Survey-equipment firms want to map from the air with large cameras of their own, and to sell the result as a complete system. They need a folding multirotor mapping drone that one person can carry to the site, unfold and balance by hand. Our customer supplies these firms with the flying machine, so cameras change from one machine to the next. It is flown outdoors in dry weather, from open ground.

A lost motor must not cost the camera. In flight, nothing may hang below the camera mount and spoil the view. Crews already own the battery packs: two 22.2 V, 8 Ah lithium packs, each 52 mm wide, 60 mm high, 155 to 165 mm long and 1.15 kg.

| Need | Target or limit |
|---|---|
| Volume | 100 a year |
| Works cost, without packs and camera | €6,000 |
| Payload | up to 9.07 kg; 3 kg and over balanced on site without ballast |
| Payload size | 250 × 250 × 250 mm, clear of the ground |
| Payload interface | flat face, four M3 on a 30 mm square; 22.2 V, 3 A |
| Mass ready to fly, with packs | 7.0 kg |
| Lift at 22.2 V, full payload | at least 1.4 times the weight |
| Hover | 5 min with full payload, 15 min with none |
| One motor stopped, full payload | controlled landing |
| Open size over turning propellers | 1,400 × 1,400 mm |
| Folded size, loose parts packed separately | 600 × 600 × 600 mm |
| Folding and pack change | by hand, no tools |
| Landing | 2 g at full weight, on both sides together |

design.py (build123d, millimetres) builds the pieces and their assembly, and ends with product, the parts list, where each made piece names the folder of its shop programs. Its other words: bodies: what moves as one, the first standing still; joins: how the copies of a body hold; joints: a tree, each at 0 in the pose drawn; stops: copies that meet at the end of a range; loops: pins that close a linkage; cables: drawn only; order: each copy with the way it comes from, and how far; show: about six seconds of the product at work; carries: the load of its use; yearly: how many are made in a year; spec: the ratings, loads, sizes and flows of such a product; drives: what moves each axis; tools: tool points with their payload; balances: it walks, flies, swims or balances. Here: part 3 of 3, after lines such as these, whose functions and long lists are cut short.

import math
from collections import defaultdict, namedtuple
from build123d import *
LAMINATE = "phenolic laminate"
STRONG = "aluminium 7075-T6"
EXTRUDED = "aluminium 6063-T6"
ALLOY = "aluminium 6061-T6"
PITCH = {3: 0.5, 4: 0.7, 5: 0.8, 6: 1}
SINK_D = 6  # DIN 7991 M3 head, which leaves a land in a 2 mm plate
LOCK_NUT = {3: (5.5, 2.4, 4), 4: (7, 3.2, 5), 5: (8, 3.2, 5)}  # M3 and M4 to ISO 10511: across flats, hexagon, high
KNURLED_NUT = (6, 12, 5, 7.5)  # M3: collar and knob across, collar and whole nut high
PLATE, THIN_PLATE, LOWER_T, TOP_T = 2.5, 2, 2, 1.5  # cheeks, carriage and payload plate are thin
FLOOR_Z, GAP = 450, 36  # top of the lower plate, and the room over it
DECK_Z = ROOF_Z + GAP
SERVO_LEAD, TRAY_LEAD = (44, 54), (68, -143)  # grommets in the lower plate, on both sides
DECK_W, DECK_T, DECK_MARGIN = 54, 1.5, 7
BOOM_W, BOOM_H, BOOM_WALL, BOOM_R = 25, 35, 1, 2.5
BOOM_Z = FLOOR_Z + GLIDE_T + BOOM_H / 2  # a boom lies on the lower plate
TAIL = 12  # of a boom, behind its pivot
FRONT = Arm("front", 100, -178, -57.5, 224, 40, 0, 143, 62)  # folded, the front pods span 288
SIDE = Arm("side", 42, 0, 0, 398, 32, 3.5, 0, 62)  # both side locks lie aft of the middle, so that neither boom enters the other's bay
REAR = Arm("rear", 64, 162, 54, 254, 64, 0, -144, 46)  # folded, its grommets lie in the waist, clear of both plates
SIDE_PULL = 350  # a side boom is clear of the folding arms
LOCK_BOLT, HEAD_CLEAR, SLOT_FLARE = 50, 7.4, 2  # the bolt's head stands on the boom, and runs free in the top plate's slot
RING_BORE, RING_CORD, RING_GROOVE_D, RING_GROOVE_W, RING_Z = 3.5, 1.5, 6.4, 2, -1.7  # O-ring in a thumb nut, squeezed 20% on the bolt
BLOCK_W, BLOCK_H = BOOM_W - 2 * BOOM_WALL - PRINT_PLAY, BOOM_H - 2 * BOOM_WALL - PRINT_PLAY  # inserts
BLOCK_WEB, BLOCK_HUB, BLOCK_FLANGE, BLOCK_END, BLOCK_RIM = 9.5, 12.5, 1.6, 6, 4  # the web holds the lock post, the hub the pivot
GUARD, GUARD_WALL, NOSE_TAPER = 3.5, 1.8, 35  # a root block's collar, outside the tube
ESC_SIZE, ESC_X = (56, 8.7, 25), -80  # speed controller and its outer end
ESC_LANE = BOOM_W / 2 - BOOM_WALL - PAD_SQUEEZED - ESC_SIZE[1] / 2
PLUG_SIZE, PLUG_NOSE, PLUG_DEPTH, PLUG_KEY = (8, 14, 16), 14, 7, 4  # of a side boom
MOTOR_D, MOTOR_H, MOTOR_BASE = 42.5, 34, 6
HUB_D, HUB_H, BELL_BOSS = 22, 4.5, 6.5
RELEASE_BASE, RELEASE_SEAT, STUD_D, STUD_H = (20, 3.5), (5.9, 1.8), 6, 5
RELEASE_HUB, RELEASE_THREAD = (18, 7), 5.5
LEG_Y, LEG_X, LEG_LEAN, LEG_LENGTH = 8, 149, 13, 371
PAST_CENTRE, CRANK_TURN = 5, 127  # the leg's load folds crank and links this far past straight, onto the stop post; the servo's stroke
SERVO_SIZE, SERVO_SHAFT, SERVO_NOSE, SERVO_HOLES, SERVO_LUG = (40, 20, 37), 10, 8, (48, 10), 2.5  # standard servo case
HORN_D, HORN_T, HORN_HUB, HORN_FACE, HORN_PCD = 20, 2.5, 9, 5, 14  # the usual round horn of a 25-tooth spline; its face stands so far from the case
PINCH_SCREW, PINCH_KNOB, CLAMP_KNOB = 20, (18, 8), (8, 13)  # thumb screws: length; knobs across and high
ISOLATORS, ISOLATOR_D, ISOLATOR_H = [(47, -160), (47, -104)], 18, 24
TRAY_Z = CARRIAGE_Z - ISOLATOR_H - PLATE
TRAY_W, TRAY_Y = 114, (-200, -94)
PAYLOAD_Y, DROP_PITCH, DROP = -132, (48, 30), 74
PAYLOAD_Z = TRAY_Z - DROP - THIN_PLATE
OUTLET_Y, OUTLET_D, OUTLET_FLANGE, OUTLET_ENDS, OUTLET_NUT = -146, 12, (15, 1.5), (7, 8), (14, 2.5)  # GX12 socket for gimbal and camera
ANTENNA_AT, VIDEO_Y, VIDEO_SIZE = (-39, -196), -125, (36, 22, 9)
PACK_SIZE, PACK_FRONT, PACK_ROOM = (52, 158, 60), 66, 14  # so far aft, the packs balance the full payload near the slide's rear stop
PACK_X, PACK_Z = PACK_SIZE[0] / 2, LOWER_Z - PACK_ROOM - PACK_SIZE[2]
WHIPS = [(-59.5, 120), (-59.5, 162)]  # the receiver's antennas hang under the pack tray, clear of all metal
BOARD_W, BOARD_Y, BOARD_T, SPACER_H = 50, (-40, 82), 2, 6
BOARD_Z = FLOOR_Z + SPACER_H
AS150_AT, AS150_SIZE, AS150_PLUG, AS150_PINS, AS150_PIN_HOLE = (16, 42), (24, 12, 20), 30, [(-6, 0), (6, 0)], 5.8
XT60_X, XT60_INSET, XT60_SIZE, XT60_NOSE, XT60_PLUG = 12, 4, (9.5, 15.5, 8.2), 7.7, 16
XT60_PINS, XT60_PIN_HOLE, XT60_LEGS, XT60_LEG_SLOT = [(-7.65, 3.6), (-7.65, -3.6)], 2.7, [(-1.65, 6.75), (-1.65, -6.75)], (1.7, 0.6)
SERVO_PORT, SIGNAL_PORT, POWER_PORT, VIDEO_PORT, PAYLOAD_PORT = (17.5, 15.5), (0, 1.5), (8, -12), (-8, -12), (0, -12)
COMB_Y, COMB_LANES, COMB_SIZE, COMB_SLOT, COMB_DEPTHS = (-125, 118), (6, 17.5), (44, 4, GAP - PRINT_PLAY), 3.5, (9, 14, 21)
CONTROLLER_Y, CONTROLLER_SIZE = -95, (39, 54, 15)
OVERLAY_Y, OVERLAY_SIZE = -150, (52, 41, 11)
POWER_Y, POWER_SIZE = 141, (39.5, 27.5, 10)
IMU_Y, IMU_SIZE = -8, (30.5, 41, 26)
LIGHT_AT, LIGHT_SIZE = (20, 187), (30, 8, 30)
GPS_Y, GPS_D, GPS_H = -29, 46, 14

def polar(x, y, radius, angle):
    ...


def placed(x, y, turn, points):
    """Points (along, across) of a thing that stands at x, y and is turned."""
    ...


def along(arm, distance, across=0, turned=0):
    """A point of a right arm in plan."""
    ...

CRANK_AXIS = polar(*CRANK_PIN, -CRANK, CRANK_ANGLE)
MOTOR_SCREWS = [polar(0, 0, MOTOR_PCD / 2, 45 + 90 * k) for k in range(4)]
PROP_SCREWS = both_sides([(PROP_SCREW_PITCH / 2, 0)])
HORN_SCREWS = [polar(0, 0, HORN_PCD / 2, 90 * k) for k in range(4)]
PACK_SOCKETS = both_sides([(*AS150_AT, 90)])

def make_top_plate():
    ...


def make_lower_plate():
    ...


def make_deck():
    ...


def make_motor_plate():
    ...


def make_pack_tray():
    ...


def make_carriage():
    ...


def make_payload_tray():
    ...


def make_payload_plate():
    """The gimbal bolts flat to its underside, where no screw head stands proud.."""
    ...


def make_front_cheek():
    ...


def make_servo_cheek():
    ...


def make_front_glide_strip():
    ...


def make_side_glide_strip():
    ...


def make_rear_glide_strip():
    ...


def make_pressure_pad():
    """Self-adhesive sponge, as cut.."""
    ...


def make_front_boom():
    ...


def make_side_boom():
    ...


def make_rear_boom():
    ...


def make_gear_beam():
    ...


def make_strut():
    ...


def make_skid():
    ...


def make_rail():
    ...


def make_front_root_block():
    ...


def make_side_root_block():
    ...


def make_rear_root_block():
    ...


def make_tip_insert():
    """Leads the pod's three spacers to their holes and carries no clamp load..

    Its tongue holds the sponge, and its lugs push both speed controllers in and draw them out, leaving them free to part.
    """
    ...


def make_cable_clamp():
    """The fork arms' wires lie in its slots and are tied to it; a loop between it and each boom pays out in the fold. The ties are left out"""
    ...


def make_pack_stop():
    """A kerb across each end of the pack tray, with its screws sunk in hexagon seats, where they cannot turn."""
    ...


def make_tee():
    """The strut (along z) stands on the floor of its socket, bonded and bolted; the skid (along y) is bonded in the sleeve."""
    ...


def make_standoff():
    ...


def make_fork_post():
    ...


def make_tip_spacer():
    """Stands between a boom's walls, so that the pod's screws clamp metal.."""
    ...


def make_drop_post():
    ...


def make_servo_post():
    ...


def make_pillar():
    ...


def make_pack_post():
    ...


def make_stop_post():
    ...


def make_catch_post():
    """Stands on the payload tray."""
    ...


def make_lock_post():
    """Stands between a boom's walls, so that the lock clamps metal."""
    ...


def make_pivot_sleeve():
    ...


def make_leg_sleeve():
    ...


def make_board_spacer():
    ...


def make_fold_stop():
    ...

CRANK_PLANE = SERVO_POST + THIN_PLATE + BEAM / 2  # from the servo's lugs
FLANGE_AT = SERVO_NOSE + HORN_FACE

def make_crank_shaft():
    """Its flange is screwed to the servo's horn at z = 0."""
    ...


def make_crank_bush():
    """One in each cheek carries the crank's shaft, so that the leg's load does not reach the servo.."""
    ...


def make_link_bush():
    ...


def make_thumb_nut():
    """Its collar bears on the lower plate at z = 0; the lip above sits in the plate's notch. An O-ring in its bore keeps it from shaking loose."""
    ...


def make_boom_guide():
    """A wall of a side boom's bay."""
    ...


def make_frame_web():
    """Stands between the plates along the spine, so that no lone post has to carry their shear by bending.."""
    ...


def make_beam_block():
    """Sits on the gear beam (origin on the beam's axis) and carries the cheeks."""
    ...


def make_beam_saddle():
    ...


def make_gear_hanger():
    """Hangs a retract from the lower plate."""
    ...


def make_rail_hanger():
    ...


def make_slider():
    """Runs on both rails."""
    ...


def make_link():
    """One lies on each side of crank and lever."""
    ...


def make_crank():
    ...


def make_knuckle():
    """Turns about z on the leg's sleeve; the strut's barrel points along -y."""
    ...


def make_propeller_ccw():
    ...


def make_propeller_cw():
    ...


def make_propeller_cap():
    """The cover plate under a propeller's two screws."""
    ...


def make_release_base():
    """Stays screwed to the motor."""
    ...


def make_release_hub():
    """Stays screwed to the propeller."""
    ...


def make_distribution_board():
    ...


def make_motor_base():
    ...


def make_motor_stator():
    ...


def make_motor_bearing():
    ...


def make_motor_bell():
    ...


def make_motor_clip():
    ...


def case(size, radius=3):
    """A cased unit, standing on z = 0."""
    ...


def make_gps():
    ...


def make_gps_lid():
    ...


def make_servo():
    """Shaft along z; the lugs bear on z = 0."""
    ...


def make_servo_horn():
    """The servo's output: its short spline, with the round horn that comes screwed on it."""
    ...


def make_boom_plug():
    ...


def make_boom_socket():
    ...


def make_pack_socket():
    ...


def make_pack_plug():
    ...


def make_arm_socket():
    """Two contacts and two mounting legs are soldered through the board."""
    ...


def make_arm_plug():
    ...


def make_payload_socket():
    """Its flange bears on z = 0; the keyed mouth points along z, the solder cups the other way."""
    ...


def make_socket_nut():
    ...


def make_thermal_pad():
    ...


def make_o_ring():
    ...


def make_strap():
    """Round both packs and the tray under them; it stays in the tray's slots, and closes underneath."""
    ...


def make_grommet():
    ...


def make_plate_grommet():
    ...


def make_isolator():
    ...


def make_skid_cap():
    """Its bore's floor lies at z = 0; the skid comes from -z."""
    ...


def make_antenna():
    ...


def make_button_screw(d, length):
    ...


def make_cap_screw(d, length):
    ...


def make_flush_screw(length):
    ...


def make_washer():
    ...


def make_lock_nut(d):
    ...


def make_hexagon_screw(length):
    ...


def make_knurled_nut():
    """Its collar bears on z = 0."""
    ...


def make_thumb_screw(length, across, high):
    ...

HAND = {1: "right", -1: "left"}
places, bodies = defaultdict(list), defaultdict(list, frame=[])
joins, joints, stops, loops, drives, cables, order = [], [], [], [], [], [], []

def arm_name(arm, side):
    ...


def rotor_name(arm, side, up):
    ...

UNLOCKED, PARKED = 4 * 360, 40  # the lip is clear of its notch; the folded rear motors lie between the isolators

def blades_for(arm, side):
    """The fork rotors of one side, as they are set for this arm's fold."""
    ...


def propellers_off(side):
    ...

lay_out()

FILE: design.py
# ================================================================ wiring
# Rails
#   22.2 V, 280 A peak (135 A hovering with the full payload, for 6 minutes; 17 minutes empty): two 6S packs in parallel, each through 8 AWG leads
#     and a 150 A AS150 plug into the distribution board. Pulling them stops all. As on such aircraft, the packs are bare and this bus has no fuse,
#     which would drop the aircraft; the power unit measures it, and the flight controller warns and lands before the cells run low.
#   22.2 V, 3 A for gimbal and camera: from the board's PAYLOAD port behind a 3 A fuse to the socket on the payload tray.
#   5 V, 3 A for each leg servo, its stall current: two step-down converters on the distribution board, each behind a 2 A fuse.
#   5 V, 3 A for the controls: power unit, fed from the board's POWER port behind a 2 A fuse.
# Loads
#   12 motors, 23 A each at full throttle: three phase wires from a 40 A speed controller in the same boom. No brake, no encoder.
#     A motor takes 29 A for the instant in which it speeds up; if all do so at once, a pack plug sees 175 A of the 200 A that it bears briefly.
#   8 speed controllers in the fork arms: 14 AWG plus and minus each, from one XT60 plug for each arm (46 A); a signal lead from the flight controller (outputs 1 to 8).
#   4 speed controllers in the side booms: the same three leads to the boom plug; their signals (9 to 12) cross the board from its SIGNAL port.
#   2 leg servos: three-core leads from the board's SERVO ports; their signals also come in at the SIGNAL port,
#     the right one's on output 13, and the left one's on output 14, which is reversed.
#   Payload socket, six poles: plus and minus; shutter and tilt from outputs 15 and 16 in one lead; the camera's video and its screen, to the overlay's input.
#   Flight controller: CAN lead from the power unit; two coaxial leads from its receiver to the whips under the pack tray.
#   Inertial unit, GPS, status light and overlay: one CAN lead each from the flight controller.
#   Overlay: 22.2 V from the board's VIDEO port behind a 2 A fuse. Video transmitter: supply and video from the overlay, coaxial lead to its antenna.
# A CAN or coaxial lead is drawn as one cable, and the small plugs and bullet connectors at the leads' ends are left out
PACK_WIRE, SUPPLY_WIRE, PHASE_WIRE, SIGNAL_WIRE, CAN_WIRE, THIN_WIRE = 6.5, 3.2, 2.2, 1.6, 2.2, 1.3
BEND = 3.2  # radius of every bend, in diameters
RED, DARK, YELLOW = "#d0242c rubber", "black rubber", "#b9a23a rubber"
BOARD_TOP = BOARD_Z + BOARD_T
CONTROLLER_TOP = FLOOR_Z + CONTROLLER_SIZE[2]
FRONT_PORTS, REAR_PORTS = CONTROLLER_Y - 1, CONTROLLER_Y + 22
SIGNAL_LANES, SPINE_LANE = (4, 18.3), 15.5  # beside the supply wires; of the thin supplies, over them
CHANNEL = (BLOCK_HUB + BLOCK_W) / 4  # middle of the wire way beside a root block's hub
PLUG_LANE, WINDOW_X = 3.5, 11.8  # wires on a boom plug; way through the top plate's windows over the flight controller
OVERHEAD_Z = 482.5  # runs under the top plate
# A fork arm's six wires lie one over the other, over the boom's axis: plus, minus and signal of the upper and of the lower motor
RIBBON = {1: (10.6, 7.3, 13.1), -1: (2.5, -0.7, 5)}
# Each fork's loop: how far it runs on behind the boom, and its corners. From boom to clamp the wires are 137 to 149 long in front and 120 behind;
# folded, they need 129 to 138 and 107.
SLACK = {"front": (29, [(48, -206)]), "rear": (26, [(26, 180), (COMB_LANES[0], 180), (COMB_LANES[0], 152)])}


def lead(d, finish, *runs, side=1):
    """A cable along runs (body, corners), mirrored for the left side, with every corner rounded."""
    corners = [(body, Vector(side * x, y, z)) for body, points in runs for x, y, z in points]
    legs = [(b - a).normalized() for (_, a), (_, b) in zip(corners, corners[1:])]
    through = [(*corners[0], legs[0])]
    for (body, corner), before, after in zip(corners[1:], legs, legs[1:]):
        reach = max(0.5, BEND * d * math.tan(math.radians(before.get_angle(after)) / 2))
        through += [(body, corner - before * reach, before), (body, corner + after * reach, after)]
    through.append((*corners[-1], legs[-1]))
    cables.append({"d": d, "finish": finish, "through": [[body, list(at), list(way)] for body, at, way in through]})


def in_arm(arm, side, points):
    return arm_name(arm, side), [(*along(arm, x, y), BOOM_Z + z) for x, y, z in points]


def in_frame(*points):
    return "frame", points


def wire_motor(arm, side, up, lane):
    for y, shift in ((1.15, -0.7), (-1.15, -0.7), (0, 1.35)):
        high, x = up * (BOOM_H / 2 + PLATE + 4.2 + shift), arm.length - arm.grommet - shift
        low = up * (7 + shift)
        lead(PHASE_WIRE, DARK, in_arm(arm, side, [(arm.length - MOTOR_D / 2 + 0.5, y, high), (x, y, high), (x, y, low), (arm.length + ESC_X, y + lane, low)]), side=side)


def wire_side_boom(side):
    """Both booms are wired alike to their plugs; the wires pass the lock post on its wider side."""
    inner = SIDE.length + ESC_X - ESC_SIZE[0]
    for up in (1, -1):
        way = up * side
        lane, past, pin = way * ESC_LANE, way * 1.8 - 5.6, way * PLUG_LANE
        wire_motor(SIDE, side, up, lane)
        for d, finish, z in ((SUPPLY_WIRE, RED, 5), (SUPPLY_WIRE, DARK, -5), (SIGNAL_WIRE, YELLOW, 0)):
            lead(d, finish, in_arm(SIDE, side, [(inner, lane, z), (inner - 30, lane, z), (60, past, z), (20, past, z), (0, pin, z), (PLUG_SIZE[0] - TAIL - GUARD, pin, z)]),
                 side=side)


def wire_fork_arm(arm, side):
    inner, (behind, loop) = arm.length + ESC_X - ESC_SIZE[0], SLACK[arm.name]
    way = -1 if arm is FRONT else 1  # the arm's end of the spine
    comb, plug_y = COMB_Y[way > 0], BOARD_Y[way > 0] + way * (XT60_PLUG - XT60_INSET)
    for up, x, port in zip((1, -1), COMB_LANES, SIGNAL_LANES):
        wire_motor(arm, side, up, up * ESC_LANE)
        for (d, finish, pole), z in zip(((SUPPLY_WIRE, RED, 1), (SUPPLY_WIRE, DARK, -1), (SIGNAL_WIRE, YELLOW, 0)), RIBBON[up]):
            boom_run = in_arm(arm, side, [(inner, up * ESC_LANE, z - 3), (inner - 6, up * ESC_LANE, z - 3), (arm.lock + BLOCK_END + 8, way * CHANNEL, z),
                                          (-TAIL - GUARD, way * CHANNEL, z)])
            high, pin, low = BOOM_Z + z, XT60_X - way * side * pole * XT60_PINS[0][1], BOARD_TOP + (XT60_SIZE[2] + up * SUPPLY_WIRE) / 2
            slack = [along(arm, -TAIL - GUARD - behind, way * CHANNEL), *loop, (x, comb + (-21 if arm is FRONT else 8)), (x, comb - way * (5.5 + 1.2 * (pole + up)))]
            if pole and arm is FRONT:
                rest = [(pin, -96, high), (pin, plug_y - 3 - 1.8 * (high - low), high), (pin, plug_y - 3, low), (pin, plug_y, low)]
            elif pole:
                rest = [(pin, plug_y + 6, low), (pin, plug_y, low)]
            elif arm is FRONT:
                rest = [(port, FRONT_PORTS, high), (port, FRONT_PORTS, CONTROLLER_TOP)]
            else:
                rest = [(port, 90, OVERHEAD_Z), (port, REAR_PORTS, OVERHEAD_Z), (port, REAR_PORTS, CONTROLLER_TOP)]
            lead(d, finish, boom_run, in_frame(*((*corner, high) for corner in slack), *rest), side=side)


def slide_loop(shift):
    """Down through a grommet and in a loop to the tray's front corner, long enough for the whole slide: the corners on the frame and on the tray."""
    x, y, z = TRAY_LEAD[0], TRAY_LEAD[1] + shift, TRAY_Z + PLATE + 4.5 - shift
    return [(x, y, 456), (x, y, 430 - shift), (x + 8, y - 45, 412 - 1.5 * shift)], [(TRAY_W / 2 + 10, -190, z), (TRAY_W / 2, -178, z), (12, -174, z)]


def to_outlet(x, shift):
    """The last corners of a lead, down into the payload socket's solder cups."""
    top = TRAY_Z + OUTLET_ENDS[1]
    return [(x, -160, top + 8 - shift), (x, OUTLET_Y - shift, top + 8 - shift), (x, OUTLET_Y - shift, top)]

def wire_frame():
    servo_y = LEG_Y + CRANK_PLANE + SERVO_SIZE[2] - SERVO_NOSE - 5
    for side in HAND:
        for finish, (x, y), inlet in zip((RED, DARK), placed(*PACK_SOCKETS[0], AS150_PINS), (30, 42)):  # a loop, so that the plug pulls clear
            low = PACK_Z - 12
            lead(PACK_WIRE, finish, in_frame((inlet, PACK_FRONT, PACK_Z + 44), (x + 43, y, PACK_Z + 23), (x + 43, y, low), (x, y, low),
                                             (x, y, BOARD_Z - AS150_SIZE[2] - AS150_PLUG)), side=side)
        for finish, k in ((YELLOW, -1), (RED, 0), (DARK, 1)):
            (x, y), port, over, z = SERVO_LEAD, (SERVO_PORT[0] + 2.5 * k, SERVO_PORT[1]), 470 - 1.4 * k, CRANK_AXIS[1] + 1.4 * k
            lead(THIN_WIRE, finish, in_frame((*port, BOARD_TOP), (*port, over), (x + 1.4 * k, y + 0.7, over), (x + 1.4 * k, y + 0.7, 440 + 1.4 * k),
                                             (70 + 1.4 * k, y + 0.7, 440 + 1.4 * k), (70 + 1.4 * k, servo_y, z), (CRANK_AXIS[0] - SERVO_SHAFT, servo_y, z)), side=side)
    power_top, overlay_top, video_z = FLOOR_Z + POWER_SIZE[2], FLOOR_Z + OVERLAY_SIZE[2], TRAY_Z + PLATE + 4.5
    for finish, k in ((RED, -1), (DARK, 1)):
        x, y, z, end = POWER_PORT[0], POWER_PORT[1] + k, 476 - k, POWER_Y - 8 - k
        lead(SIGNAL_WIRE, finish, in_frame((x, y, BOARD_TOP), (x, y, z), (x, 30, z), (27, 60, z), (27, 100, z), (27, 118, 455 - k), (27, end, 455 - k),
                                           (POWER_SIZE[0] / 2, end, 455 - k)))
        x, y, z, end = -VIDEO_PORT[0], VIDEO_PORT[1] + k, OVERHEAD_Z - 0.5 + 0.8 * k, OVERLAY_Y + 12 - k
        spine = [(SPINE_LANE, -30, z), (SPINE_LANE, -108, z), (COMB_LANES[1], -118, z), (COMB_LANES[1], -130, z)]
        lead(THIN_WIRE, finish, in_frame((x, y, BOARD_TOP), (x, y, z), *spine, (24, end, z), (24, end, overlay_top)), side=-1)
        x, y = PAYLOAD_PORT[0], PAYLOAD_PORT[1] + k
        down, on_tray = slide_loop(1.7 * k)
        lead(SIGNAL_WIRE, finish, in_frame((x, y, BOARD_TOP), (x, y, 469 + k), (8, -22, 470 + k), *spine, (34, down[0][1], z), (46, *down[0][1:]), *down),
             ("payload", on_tray + to_outlet(2, 1.7 * k)))
    down, on_tray = slide_loop(0)
    lead(THIN_WIRE, YELLOW, in_frame((CONTROLLER_SIZE[0] / 2, -119, 456), (23, -120.5, 456), (30, down[0][1], 456), *down), ("payload", on_tray + to_outlet(2, 0)))
    for finish, k in ((RED, -1.5), (DARK, -0.5), (YELLOW, 0.5), (DARK, 1.5)):  # three to the video transmitter; the last brings the camera's video
        down, on_tray = slide_loop(1.4 * k)
        x, y, z = on_tray[-1]
        end = to_outlet(2, 0) if k > 1 else [(x, VIDEO_Y - VIDEO_SIZE[1] / 2, z)]
        lead(THIN_WIRE, finish, in_frame((OVERLAY_SIZE[0] / 2, *down[0][1:]), *down), ("payload", on_tray + end), side=-1)
    lead(THIN_WIRE, DARK, ("payload", [(-16, VIDEO_Y - VIDEO_SIZE[1] / 2, video_z + 3), (-16, -160, video_z + 5), (-16, -180, video_z + 5), (*ANTENNA_AT, video_z + 5),
                                       (*ANTENNA_AT, TRAY_Z + PLATE + 3)]))
    for whip, k in zip(WHIPS, (-0.7, 0.7)):
        x, y, z = -SERVO_LEAD[0] + k, SERVO_LEAD[1] - 1.2, PACK_Z + 12 + k
        lead(THIN_WIRE, DARK, in_frame((k - 5, CONTROLLER_Y + CONTROLLER_SIZE[1] / 2, 452.5), (k - 5, 70 + k, 452.5), (-28, 70 + k, 452.5), (-35, 60 + k, 457 + k),
                                       (x, y, 457 + k), (x, y, 441 - k), (k - 66, y, 441 - k), (k - 66, y, z), (k - 66, 85, z), (*whip, z), (*whip, PACK_Z + 3)))

    def to_controller(x, y, *corners):
        lead(CAN_WIRE, DARK, in_frame(*corners, (x, y, corners[-1][2]), (x, y, CONTROLLER_TOP)))

    to_controller(0, REAR_PORTS, (*SIGNAL_PORT, BOARD_TOP), (*SIGNAL_PORT, 475))
    to_controller(0, REAR_PORTS - 6, (0, POWER_Y, power_top), (0, POWER_Y, 478.5))
    to_controller(0, REAR_PORTS - 12, (16, LIGHT_AT[1] - LIGHT_SIZE[1] / 2, 461), (16, 176, 461), (0, 168, 461), (0, 148, OVERHEAD_Z))
    to_controller(0, FRONT_PORTS, (0, OVERLAY_Y + 10, overlay_top), (0, OVERLAY_Y + 10, 478))
    to_controller(WINDOW_X, -80, (WINDOW_X, IMU_Y - IMU_SIZE[1] / 2, 498))
    rim, gps_z = polar(0, GPS_Y, GPS_D / 2, 110), DECK_Z + DECK_T + 6
    to_controller(-WINDOW_X, -84, (*rim, gps_z), (*polar(*rim, 11, 110), gps_z), (-29, -6, gps_z + 8), (-30, -38, gps_z + 8), (-30, -44, 498), (-28, -68, 498))


for hand in HAND:
    wire_fork_arm(FRONT, hand)
    wire_side_boom(hand)
    wire_fork_arm(REAR, hand)
wire_frame()


def copies(piece, shape):
    return [location * shape for location in places[piece]]


if __name__ == "__main__":
    assembly = Compound(children=[
        *copies("Lower plate", make_lower_plate()),  # Lower plate
        *copies("Top plate", make_top_plate()),  # Top plate
        *copies("Deck", make_deck()),  # Deck
        *copies("Standoff", make_standoff()),  # Standoff
        *copies("Fork post", make_fork_post()),  # Fork post
        *copies("Frame web", make_frame_web()),  # Frame web
        *copies("Boom guide", make_boom_guide()),  # Boom guide
        *copies("Fold stop", make_fold_stop()),  # Fold stop
        *copies("Front boom", make_front_boom()),  # Front boom
        *copies("Side boom", make_side_boom()),  # Side boom
        *copies("Rear boom", make_rear_boom()),  # Rear boom
        *copies("Front root block", make_front_root_block()),  # Front root block
        *copies("Side root block", make_side_root_block()),  # Side root block
        *copies("Rear root block", make_rear_root_block()),  # Rear root block
        *copies("Tip insert", make_tip_insert()),  # Tip insert
        *copies("Tip spacer", make_tip_spacer()),  # Tip spacer
        *copies("Pressure pad", make_pressure_pad()),  # Pressure pad
        *copies("Front glide strip", make_front_glide_strip()),  # Front glide strip
        *copies("Side glide strip", make_side_glide_strip()),  # Side glide strip
        *copies("Rear glide strip", make_rear_glide_strip()),  # Rear glide strip
        *copies("Pivot sleeve", make_pivot_sleeve()),  # Pivot sleeve
        *copies("Lock post", make_lock_post()),  # Lock post
        *copies("Thumb nut", make_thumb_nut()),  # Thumb nut
        *copies("O-ring", make_o_ring()),  # O-ring
        *copies("Motor plate", make_motor_plate()),  # Motor plate
        *copies("Pillar", make_pillar()),  # Pillar
        *copies("Motor base", make_motor_base()),  # Motor base
        *copies("Motor stator", make_motor_stator()),  # Motor stator
        *copies("Motor bearing", make_motor_bearing()),  # Motor bearing
        *copies("Motor bell", make_motor_bell()),  # Motor bell
        *copies("Motor clip", make_motor_clip()),  # Motor clip
        *copies("Propeller CW", make_propeller_cw()),  # Propeller CW
        *copies("Propeller CCW", make_propeller_ccw()),  # Propeller CCW
        *copies("Propeller cap", make_propeller_cap()),  # Propeller cap
        *copies("Release base", make_release_base()),  # Release base
        *copies("Release base LH", make_release_base()),  # Release base LH
        *copies("Release hub", make_release_hub()),  # Release hub
        *copies("Release hub LH", make_release_hub()),  # Release hub LH
        *copies("Speed controller", case(ESC_SIZE, 2)),  # Speed controller
        *copies("Thermal pad", make_thermal_pad()),  # Thermal pad
        *copies("Grommet", make_grommet()),  # Grommet
        *copies("Plate grommet", make_plate_grommet()),  # Plate grommet
        *copies("Boom plug", make_boom_plug()),  # Boom plug
        *copies("Arm plug", make_arm_plug()),  # Arm plug
        *copies("Gear beam", make_gear_beam()),  # Gear beam
        *copies("Gear hanger", make_gear_hanger()),  # Gear hanger
        *copies("Beam block", make_beam_block()),  # Beam block
        *copies("Beam saddle", make_beam_saddle()),  # Beam saddle
        *copies("Front cheek", make_front_cheek()),  # Front cheek
        *copies("Servo cheek", make_servo_cheek()),  # Servo cheek
        *copies("Leg servo", make_servo()),  # Leg servo
        *copies("Servo horn", make_servo_horn()),  # Servo horn
        *copies("Servo post", make_servo_post()),  # Servo post
        *copies("Crank", make_crank()),  # Crank
        *copies("Crank shaft", make_crank_shaft()),  # Crank shaft
        *copies("Crank bush", make_crank_bush()),  # Crank bush
        *copies("Stop post", make_stop_post()),  # Stop post
        *copies("Link", make_link()),  # Link
        *copies("Link bush", make_link_bush()),  # Link bush
        *copies("Knuckle", make_knuckle()),  # Knuckle
        *copies("Leg sleeve", make_leg_sleeve()),  # Leg sleeve
        *copies("Strut", make_strut()),  # Strut
        *copies("Tee", make_tee()),  # Tee
        *copies("Skid", make_skid()),  # Skid
        *copies("Black skid cap", make_skid_cap()),  # Black skid cap
        *copies("Red skid cap", make_skid_cap()),  # Red skid cap
        *copies("Rail", make_rail()),  # Rail
        *copies("Rail hanger", make_rail_hanger()),  # Rail hanger
        *copies("Slider", make_slider()),  # Slider
        *copies("Carriage", make_carriage()),  # Carriage
        *copies("Isolator", make_isolator()),  # Isolator
        *copies("Catch post", make_catch_post()),  # Catch post
        *copies("Payload tray", make_payload_tray()),  # Payload tray
        *copies("Drop post", make_drop_post()),  # Drop post
        *copies("Payload plate", make_payload_plate()),  # Payload plate
        *copies("Payload socket", make_payload_socket()),  # Payload socket
        *copies("Socket nut", make_socket_nut()),  # Socket nut
        *copies("Pack tray", make_pack_tray()),  # Pack tray
        *copies("Pack post", make_pack_post()),  # Pack post
        *copies("Pack stop", make_pack_stop()),  # Pack stop
        *copies("Pack", case(PACK_SIZE)),  # Pack
        *copies("Strap", make_strap()),  # Strap
        *copies("Pack plug", make_pack_plug()),  # Pack plug
        *copies("Distribution board", make_distribution_board()),  # Distribution board
        *copies("Cable clamp", make_cable_clamp()),  # Cable clamp
        *copies("Board spacer", make_board_spacer()),  # Board spacer
        *copies("Pack socket", make_pack_socket()),  # Pack socket
        *copies("Boom socket", make_boom_socket()),  # Boom socket
        *copies("Arm socket", make_arm_socket()),  # Arm socket
        *copies("Flight controller", case(CONTROLLER_SIZE)),  # Flight controller
        *copies("Inertial unit", case(IMU_SIZE)),  # Inertial unit
        *copies("Power unit", case(POWER_SIZE)),  # Power unit
        *copies("Telemetry overlay", case(OVERLAY_SIZE)),  # Telemetry overlay
        *copies("Status light", case(LIGHT_SIZE, 2)),  # Status light
        *copies("GPS", make_gps()),  # GPS
        *copies("GPS lid", make_gps_lid()),  # GPS lid
        *copies("Video transmitter", case(VIDEO_SIZE, 2)),  # Video transmitter
        *copies("Video antenna", make_antenna()),  # Video antenna
        *copies("Receiver antenna", make_antenna()),  # Receiver antenna
        *copies("Screw M3x6", make_button_screw(3, 6)),  # Screw M3x6
        *copies("Screw M3x8", make_button_screw(3, 8)),  # Screw M3x8
        *copies("Screw M3x10", make_button_screw(3, 10)),  # Screw M3x10
        *copies("Screw M3x12", make_button_screw(3, 12)),  # Screw M3x12
        *copies("Screw M3x16", make_button_screw(3, 16)),  # Screw M3x16
        *copies("Screw M3x30", make_button_screw(3, 30)),  # Screw M3x30
        *copies("Screw M4x8", make_button_screw(4, 8)),  # Screw M4x8
        *copies("Screw M4x30", make_button_screw(4, 30)),  # Screw M4x30
        *copies("Screw M5x45", make_button_screw(5, 45)),  # Screw M5x45
        *copies("Screw M4x50", make_cap_screw(4, LOCK_BOLT)),  # Screw M4x50
        *copies("Flush screw M3x8", make_flush_screw(8)),  # Flush screw M3x8
        *copies("Thumb screw M4x20", make_thumb_screw(PINCH_SCREW, *PINCH_KNOB)),  # Thumb screw M4x20
        *copies("Thumb screw M4x25", make_thumb_screw(25, *CLAMP_KNOB)),  # Thumb screw M4x25
        *copies("Washer M3", make_washer()),  # Washer M3
        *copies("Nut M3", make_lock_nut(3)),  # Nut M3
        *copies("Nut M4", make_lock_nut(4)),  # Nut M4
        *copies("Nut M5", make_lock_nut(5)),  # Nut M5
        *copies("Hexagon screw M3x12", make_hexagon_screw(12)),  # Hexagon screw M3x12
        *copies("Thumb nut M3", make_knurled_nut()),  # Thumb nut M3
    ])


# ================================================================ the product
CARBON, BLACK, BLACK_ANODISED, RED_ANODISED = "#363b43 plastic", "#1c1d21 plastic", "#1e1f24 anodised", "#b5173a anodised"
MOTOR = "brushless outrunner motor 3515, 400 rpm/V, 22.2 V 30 A, T-mount"
RELEASE = "self-tightening quick release for T-mount propellers, M6 {}-hand thread: {}"
HANDS = [("", "right", BLACK_ANODISED), (" LH", "left", "#454a52 anodised")]
SENSES = {"CW": "clockwise", "CCW": "anticlockwise"}
SERVO = "retract servo, standard case, metal gears, 25-tooth spline with round aluminium horn, 180 degrees, 5 V 2 N m"
GPS = "GPS and compass module 5 V"


def made(material, finish, *names):
    return {name: {"folder": name.lower().replace(" ", "_"), "material": material, "finish": finish} for name in names}


def unit(name, finish, grams, **more):
    return {"bought": name, "finish": finish, "grams": grams, **more}


def threads(d, points, start, end, male=False):
    return [{"male": male, "d": d, "pitch": PITCH[d], "from": [x, y, start], "to": [x, y, end]} for x, y in points]


ROTOR_NAMES = [rotor_name(arm, side, up) for arm in (FRONT, SIDE, REAR) for side in HAND for up in (1, -1)]
FLIGHT_TURNS = 12


def pair(pattern, to):
    return {pattern.format(hand): to for hand in HAND.values()}


def flying(turns, seconds, legs):
    return {"move": {**{name: 360 * turns for name in ROTOR_NAMES}, **pair("{} retract", legs)}, "seconds": seconds, "steady": True}


def folding(arm):
    blades = {name: 360 * FLIGHT_TURNS + turn for side in HAND for name, turn in blades_for(arm, side).items()}
    return [{"move": {**blades, **pair(arm.name + " {} lock", UNLOCKED)}, "seconds": 0.3}, {"move": pair(arm.name + " {} fold", abs(arm.fold)), "seconds": 0.9}]


show = [{"move": {"payload slide": 95}, "seconds": 0.5}, flying(2, 0.6, 0), flying(6, 1.2, CRANK_TURN), flying(9, 0.8, CRANK_TURN), flying(FLIGHT_TURNS, 1, 0),
        {"move": {**pair("side {} lock", UNLOCKED), "payload slide": PARKED}, "seconds": 0.3},
        {"move": {**pair("side {} boom", SIDE_PULL), **propellers_off(1), **propellers_off(-1)}, "seconds": 0.8}, *folding(REAR), *folding(FRONT)]


product = {
    "name": "Folding coaxial hexacopter for mapping",
    "yearly": 100,
    "pieces": {
        **made(LAMINATE, CARBON, "Deck", "Motor plate", "Pack tray", "Payload tray"),
        **made(STRONG, "#363b43 anodised", "Lower plate", "Top plate", "Strut", "Skid", "Rail", "Carriage", "Payload plate"),
        **made(EXTRUDED, "#363b43 anodised", "Front boom", "Side boom", "Rear boom", "Gear beam"),
        **made(STRONG, BLACK_ANODISED, "Front cheek", "Servo cheek", "Crank shaft", "Pivot sleeve"),
        **made("PA12", BLACK, "Front root block", "Side root block", "Rear root block", "Tip insert", "Cable clamp", "Pack stop"),
        **made("PA12", CARBON, "Tee"),
        **made("PET", BLACK, "Front glide strip", "Side glide strip", "Rear glide strip"),
        **made("foam", "grey rubber", "Pressure pad"),  # closed-cell silicone sponge
        **made("acetal (POM)", BLACK, "Board spacer", "Fold stop"),
        **made(ALLOY, BLACK_ANODISED, "Standoff", "Pillar", "Pack post", "Servo post", "Stop post", "Catch post", "Lock post", "Boom guide", "Gear hanger",
               "Beam block", "Beam saddle", "Knuckle", "Rail hanger", "Slider", "Fork post", "Frame web", "Tip spacer", "Drop post"),
        **made(ALLOY, RED_ANODISED, "Thumb nut", "Link"),
        **made(ALLOY, "#2c2f96 anodised", "Crank"),
        **made("phosphor bronze", "bronze", "Leg sleeve", "Link bush", "Crank bush"),
        **made("FR4", "#15161a plastic", "Distribution board"),
        "Motor base": unit(MOTOR, BLACK_ANODISED, 22, material=ALLOY, threads=threads(3, MOTOR_SCREWS, 0, MOTOR_BASE)),
        "Motor stator": unit(MOTOR, "copper", 76, material="copper"),
        "Motor bearing": unit(MOTOR, "steel", 2.3, material="bearing steel 100Cr6"),
        "Motor bell": unit(MOTOR, BLACK_ANODISED, 53, material=ALLOY, threads=threads(3, PROP_SCREWS, MOTOR_H, MOTOR_H - BELL_BOSS)),
        "Motor clip": unit(MOTOR, "blackened steel", 0.2, material="spring steel"),
        **{f"Propeller {sense}": unit(f"balanced carbon propeller 15 x 5.5 inch, T-mount, {word}", "#2e2d36 plastic", 21) for sense, word in SENSES.items()},
        "Propeller cap": unit("propeller cover plate 20 x 2, T-mount", "#454a52 anodised", 1.5, material=ALLOY),
        **{f"Release base{mark}": unit(RELEASE.format(hand, "motor base"), finish, 2.8, material=STRONG,
                                       threads=threads(STUD_D, [(0, 0)], RELEASE_BASE[1], RELEASE_BASE[1] + STUD_H, male=True)) for mark, hand, finish in HANDS},
        **{f"Release hub{mark}": unit(RELEASE.format(hand, "propeller hub"), finish, 4.4, material=STRONG,
                                      threads=threads(STUD_D, [(0, 0)], 0, RELEASE_THREAD) + threads(3, PROP_SCREWS, RELEASE_HUB[1], 0)) for mark, hand, finish in HANDS},
        "Speed controller": unit("brushless speed controller 6S 40 A", BLACK, 26),
        "Thermal pad": unit("self-adhesive thermal gap pad 40 x 20 x 1 with slip film, 3 W/m K", "grey rubber", 1.8, material="silicone"),
        "Leg servo": unit(SERVO, BLACK, 58),
        "Servo horn": unit(SERVO, BLACK_ANODISED, 4, material=ALLOY, threads=threads(3, HORN_SCREWS, FLANGE_AT, FLANGE_AT - HORN_T)),
        "Pack": unit("lithium-polymer battery pack 6S 22.2 V 8000 mAh 35C with balance lead", BLACK, 1150),
        "Strap": unit("hook-and-loop strap 20 mm", "black fabric", 6, material="fabric"),
        "Pack plug": unit("AS150 anti-spark plug, two poles, 150 A", "#d8323c plastic", 16),
        "Pack socket": unit("AS150 board socket, two poles, 150 A", "#d8323c plastic", 13),
        "Arm plug": unit("XT60 plug, 60 A", "#d8323c plastic", 3.3),
        "Arm socket": unit("XT60PW-F right-angle board socket, 60 A", "#d8323c plastic", 4.3),
        "Payload socket": unit("GX12 keyed panel socket, six poles, 5 A", "steel", 5, material="zinc",
                               threads=[{"male": True, "d": OUTLET_D, "pitch": 1, "from": [0, 0, 0], "to": [0, 0, -OUTLET_ENDS[1]]}]),
        "Socket nut": unit("panel nut M12 x 1", "steel", 1.2, material="brass C360",
                           threads=[{"male": False, "d": OUTLET_D, "pitch": 1, "from": [0, 0, 0], "to": [0, 0, OUTLET_NUT[1]]}]),
        "Boom plug": unit("keyed blind-mate DC connector, cable half with sprung sleeves, 60 A with signal pins", BLACK, 6),
        "Boom socket": unit("keyed blind-mate DC connector, board half with floating pins, 60 A with signal pins", BLACK, 7),
        "Flight controller": unit("flight controller with 2.4 GHz receiver, 16 outputs, 5 V", "#d9772e plastic", 48),
        "Receiver antenna": unit("whip antenna 2.4 GHz", BLACK, 2),
        "Inertial unit": unit("inertial measurement unit 5 V", "#4a5059 plastic", 62),
        "Power unit": unit("power management unit 22.2 V to 5 V 3 A", BLACK, 28),
        "Telemetry overlay": unit("on-screen display unit 22.2 V", BLACK, 56),
        "Status light": unit("status LED module 5 V", "#30343a plastic", 14),
        "GPS": unit(GPS, "#353a48 plastic", 34),
        "GPS lid": unit(GPS, "#e6d9c6 plastic", 3),
        "Video transmitter": unit("video transmitter module 5.8 GHz 600 mW, 22.2 V", BLACK, 18),
        "Video antenna": unit("whip antenna 5.8 GHz", "#4a4f58 plastic", 2),
        "Grommet": unit("grommet for an 8 mm hole in a 1 mm wall", "#d8dade rubber", 0.2, material="silicone"),
        "Plate grommet": unit("grommet for an 8 mm hole in a 2 mm plate", "black rubber", 0.2, material="silicone"),
        "Isolator": unit("silicone vibration mount 18 x 24, M3 both ends", "black rubber", 6, material="silicone",
                         threads=threads(3, [(0, 0)], 0, 7) + threads(3, [(0, 0)], ISOLATOR_H, ISOLATOR_H - 7)),
        "Black skid cap": unit("skid cap for a 13 mm tube", "#30353d rubber", 14, material="rubber EPDM"),
        "Red skid cap": unit("skid cap for a 13 mm tube, red", "#e0202e rubber", 14, material="rubber EPDM"),
        **{f"Screw {size}": {"bought": f"ISO7380 {size}", "finish": "blackened steel"}
           for size in ("M3x6", "M3x8", "M3x10", "M3x12", "M3x16", "M3x30", "M4x8", "M4x30", "M5x45")},
        "Washer M3": {"bought": "ISO7089 M3", "finish": "blackened steel"},
        "Screw M4x50": unit("socket cap screw M4 x 50, threaded to the head, class 12.9", "blackened steel", 4.9, material="alloy steel 42CrMo4",
                            threads=threads(4, [(0, 0)], 0, -LOCK_BOLT, male=True)),
        "Flush screw M3x8": unit("countersunk socket screw DIN 7991 M3 x 8, head 6 across", "blackened steel", 0.5, material="alloy steel 42CrMo4",
                                 threads=threads(3, [(0, 0)], 1.5 - SINK_D / 2, -8, male=True)),
        "Thumb screw M4x20": unit("knob screw M4 x 20, knob 18 across, with nylon tip and locking patch", BLACK, 4, material="stainless steel 303",
                                  threads=threads(4, [(0, 0)], 0, -PINCH_SCREW, male=True)),
        "Thumb screw M4x25": unit("knurled thumb screw M4 x 25 with nylon locking patch", "blackened steel", 4, material="stainless steel 303",
                                  threads=threads(4, [(0, 0)], 0, -25, male=True)),
        "Hexagon screw M3x12": unit("hexagon screw M3 x 12, threaded to the head, with nylon locking patch", "blackened steel", 1, material="alloy steel 42CrMo4",
                                    threads=threads(3, [(0, 0)], 0, -12, male=True)),
        "Thumb nut M3": unit("knurled thumb nut M3 with collar, 12 across", "blackened steel", 3, material="stainless steel 303",
                             threads=threads(3, [(0, 0)], 0, KNURLED_NUT[3])),
        "O-ring": {"bought": f"ORING {RING_BORE}x{RING_CORD}", "finish": "black rubber"},
        **{f"Nut M{d}": {"bought": f"ISO10511 M{d}", "finish": "blackened steel"} for d in (3, 4)},
        "Nut M5": unit("thin lock nut M5 with nylon insert, 8 across flats, 5 high", "blackened steel", 1.3, material="alloy steel 42CrMo4",
                       threads=threads(5, [(0, 0)], 0, LOCK_NUT[5][2])),
    },
    "bodies": dict(bodies),
    "joins": joins,  # plain screws in tapped metal also take thread-locking compound
    "joints": joints,
    "stops": stops,
    "loops": loops,
    "drives": drives,
    "cables": cables,
    "order": order,
    "balances": True,
    "tools": [{"on": "Payload plate-1", "at": [0, PAYLOAD_Y, PAYLOAD_Z], "payload_kg": 9.07}],
    "carries": [{"on": ["Payload plate-1"], "newtons": 89}],
    "show": show,
    "spec": {"grams": 7000, "volts": 22.2},
}
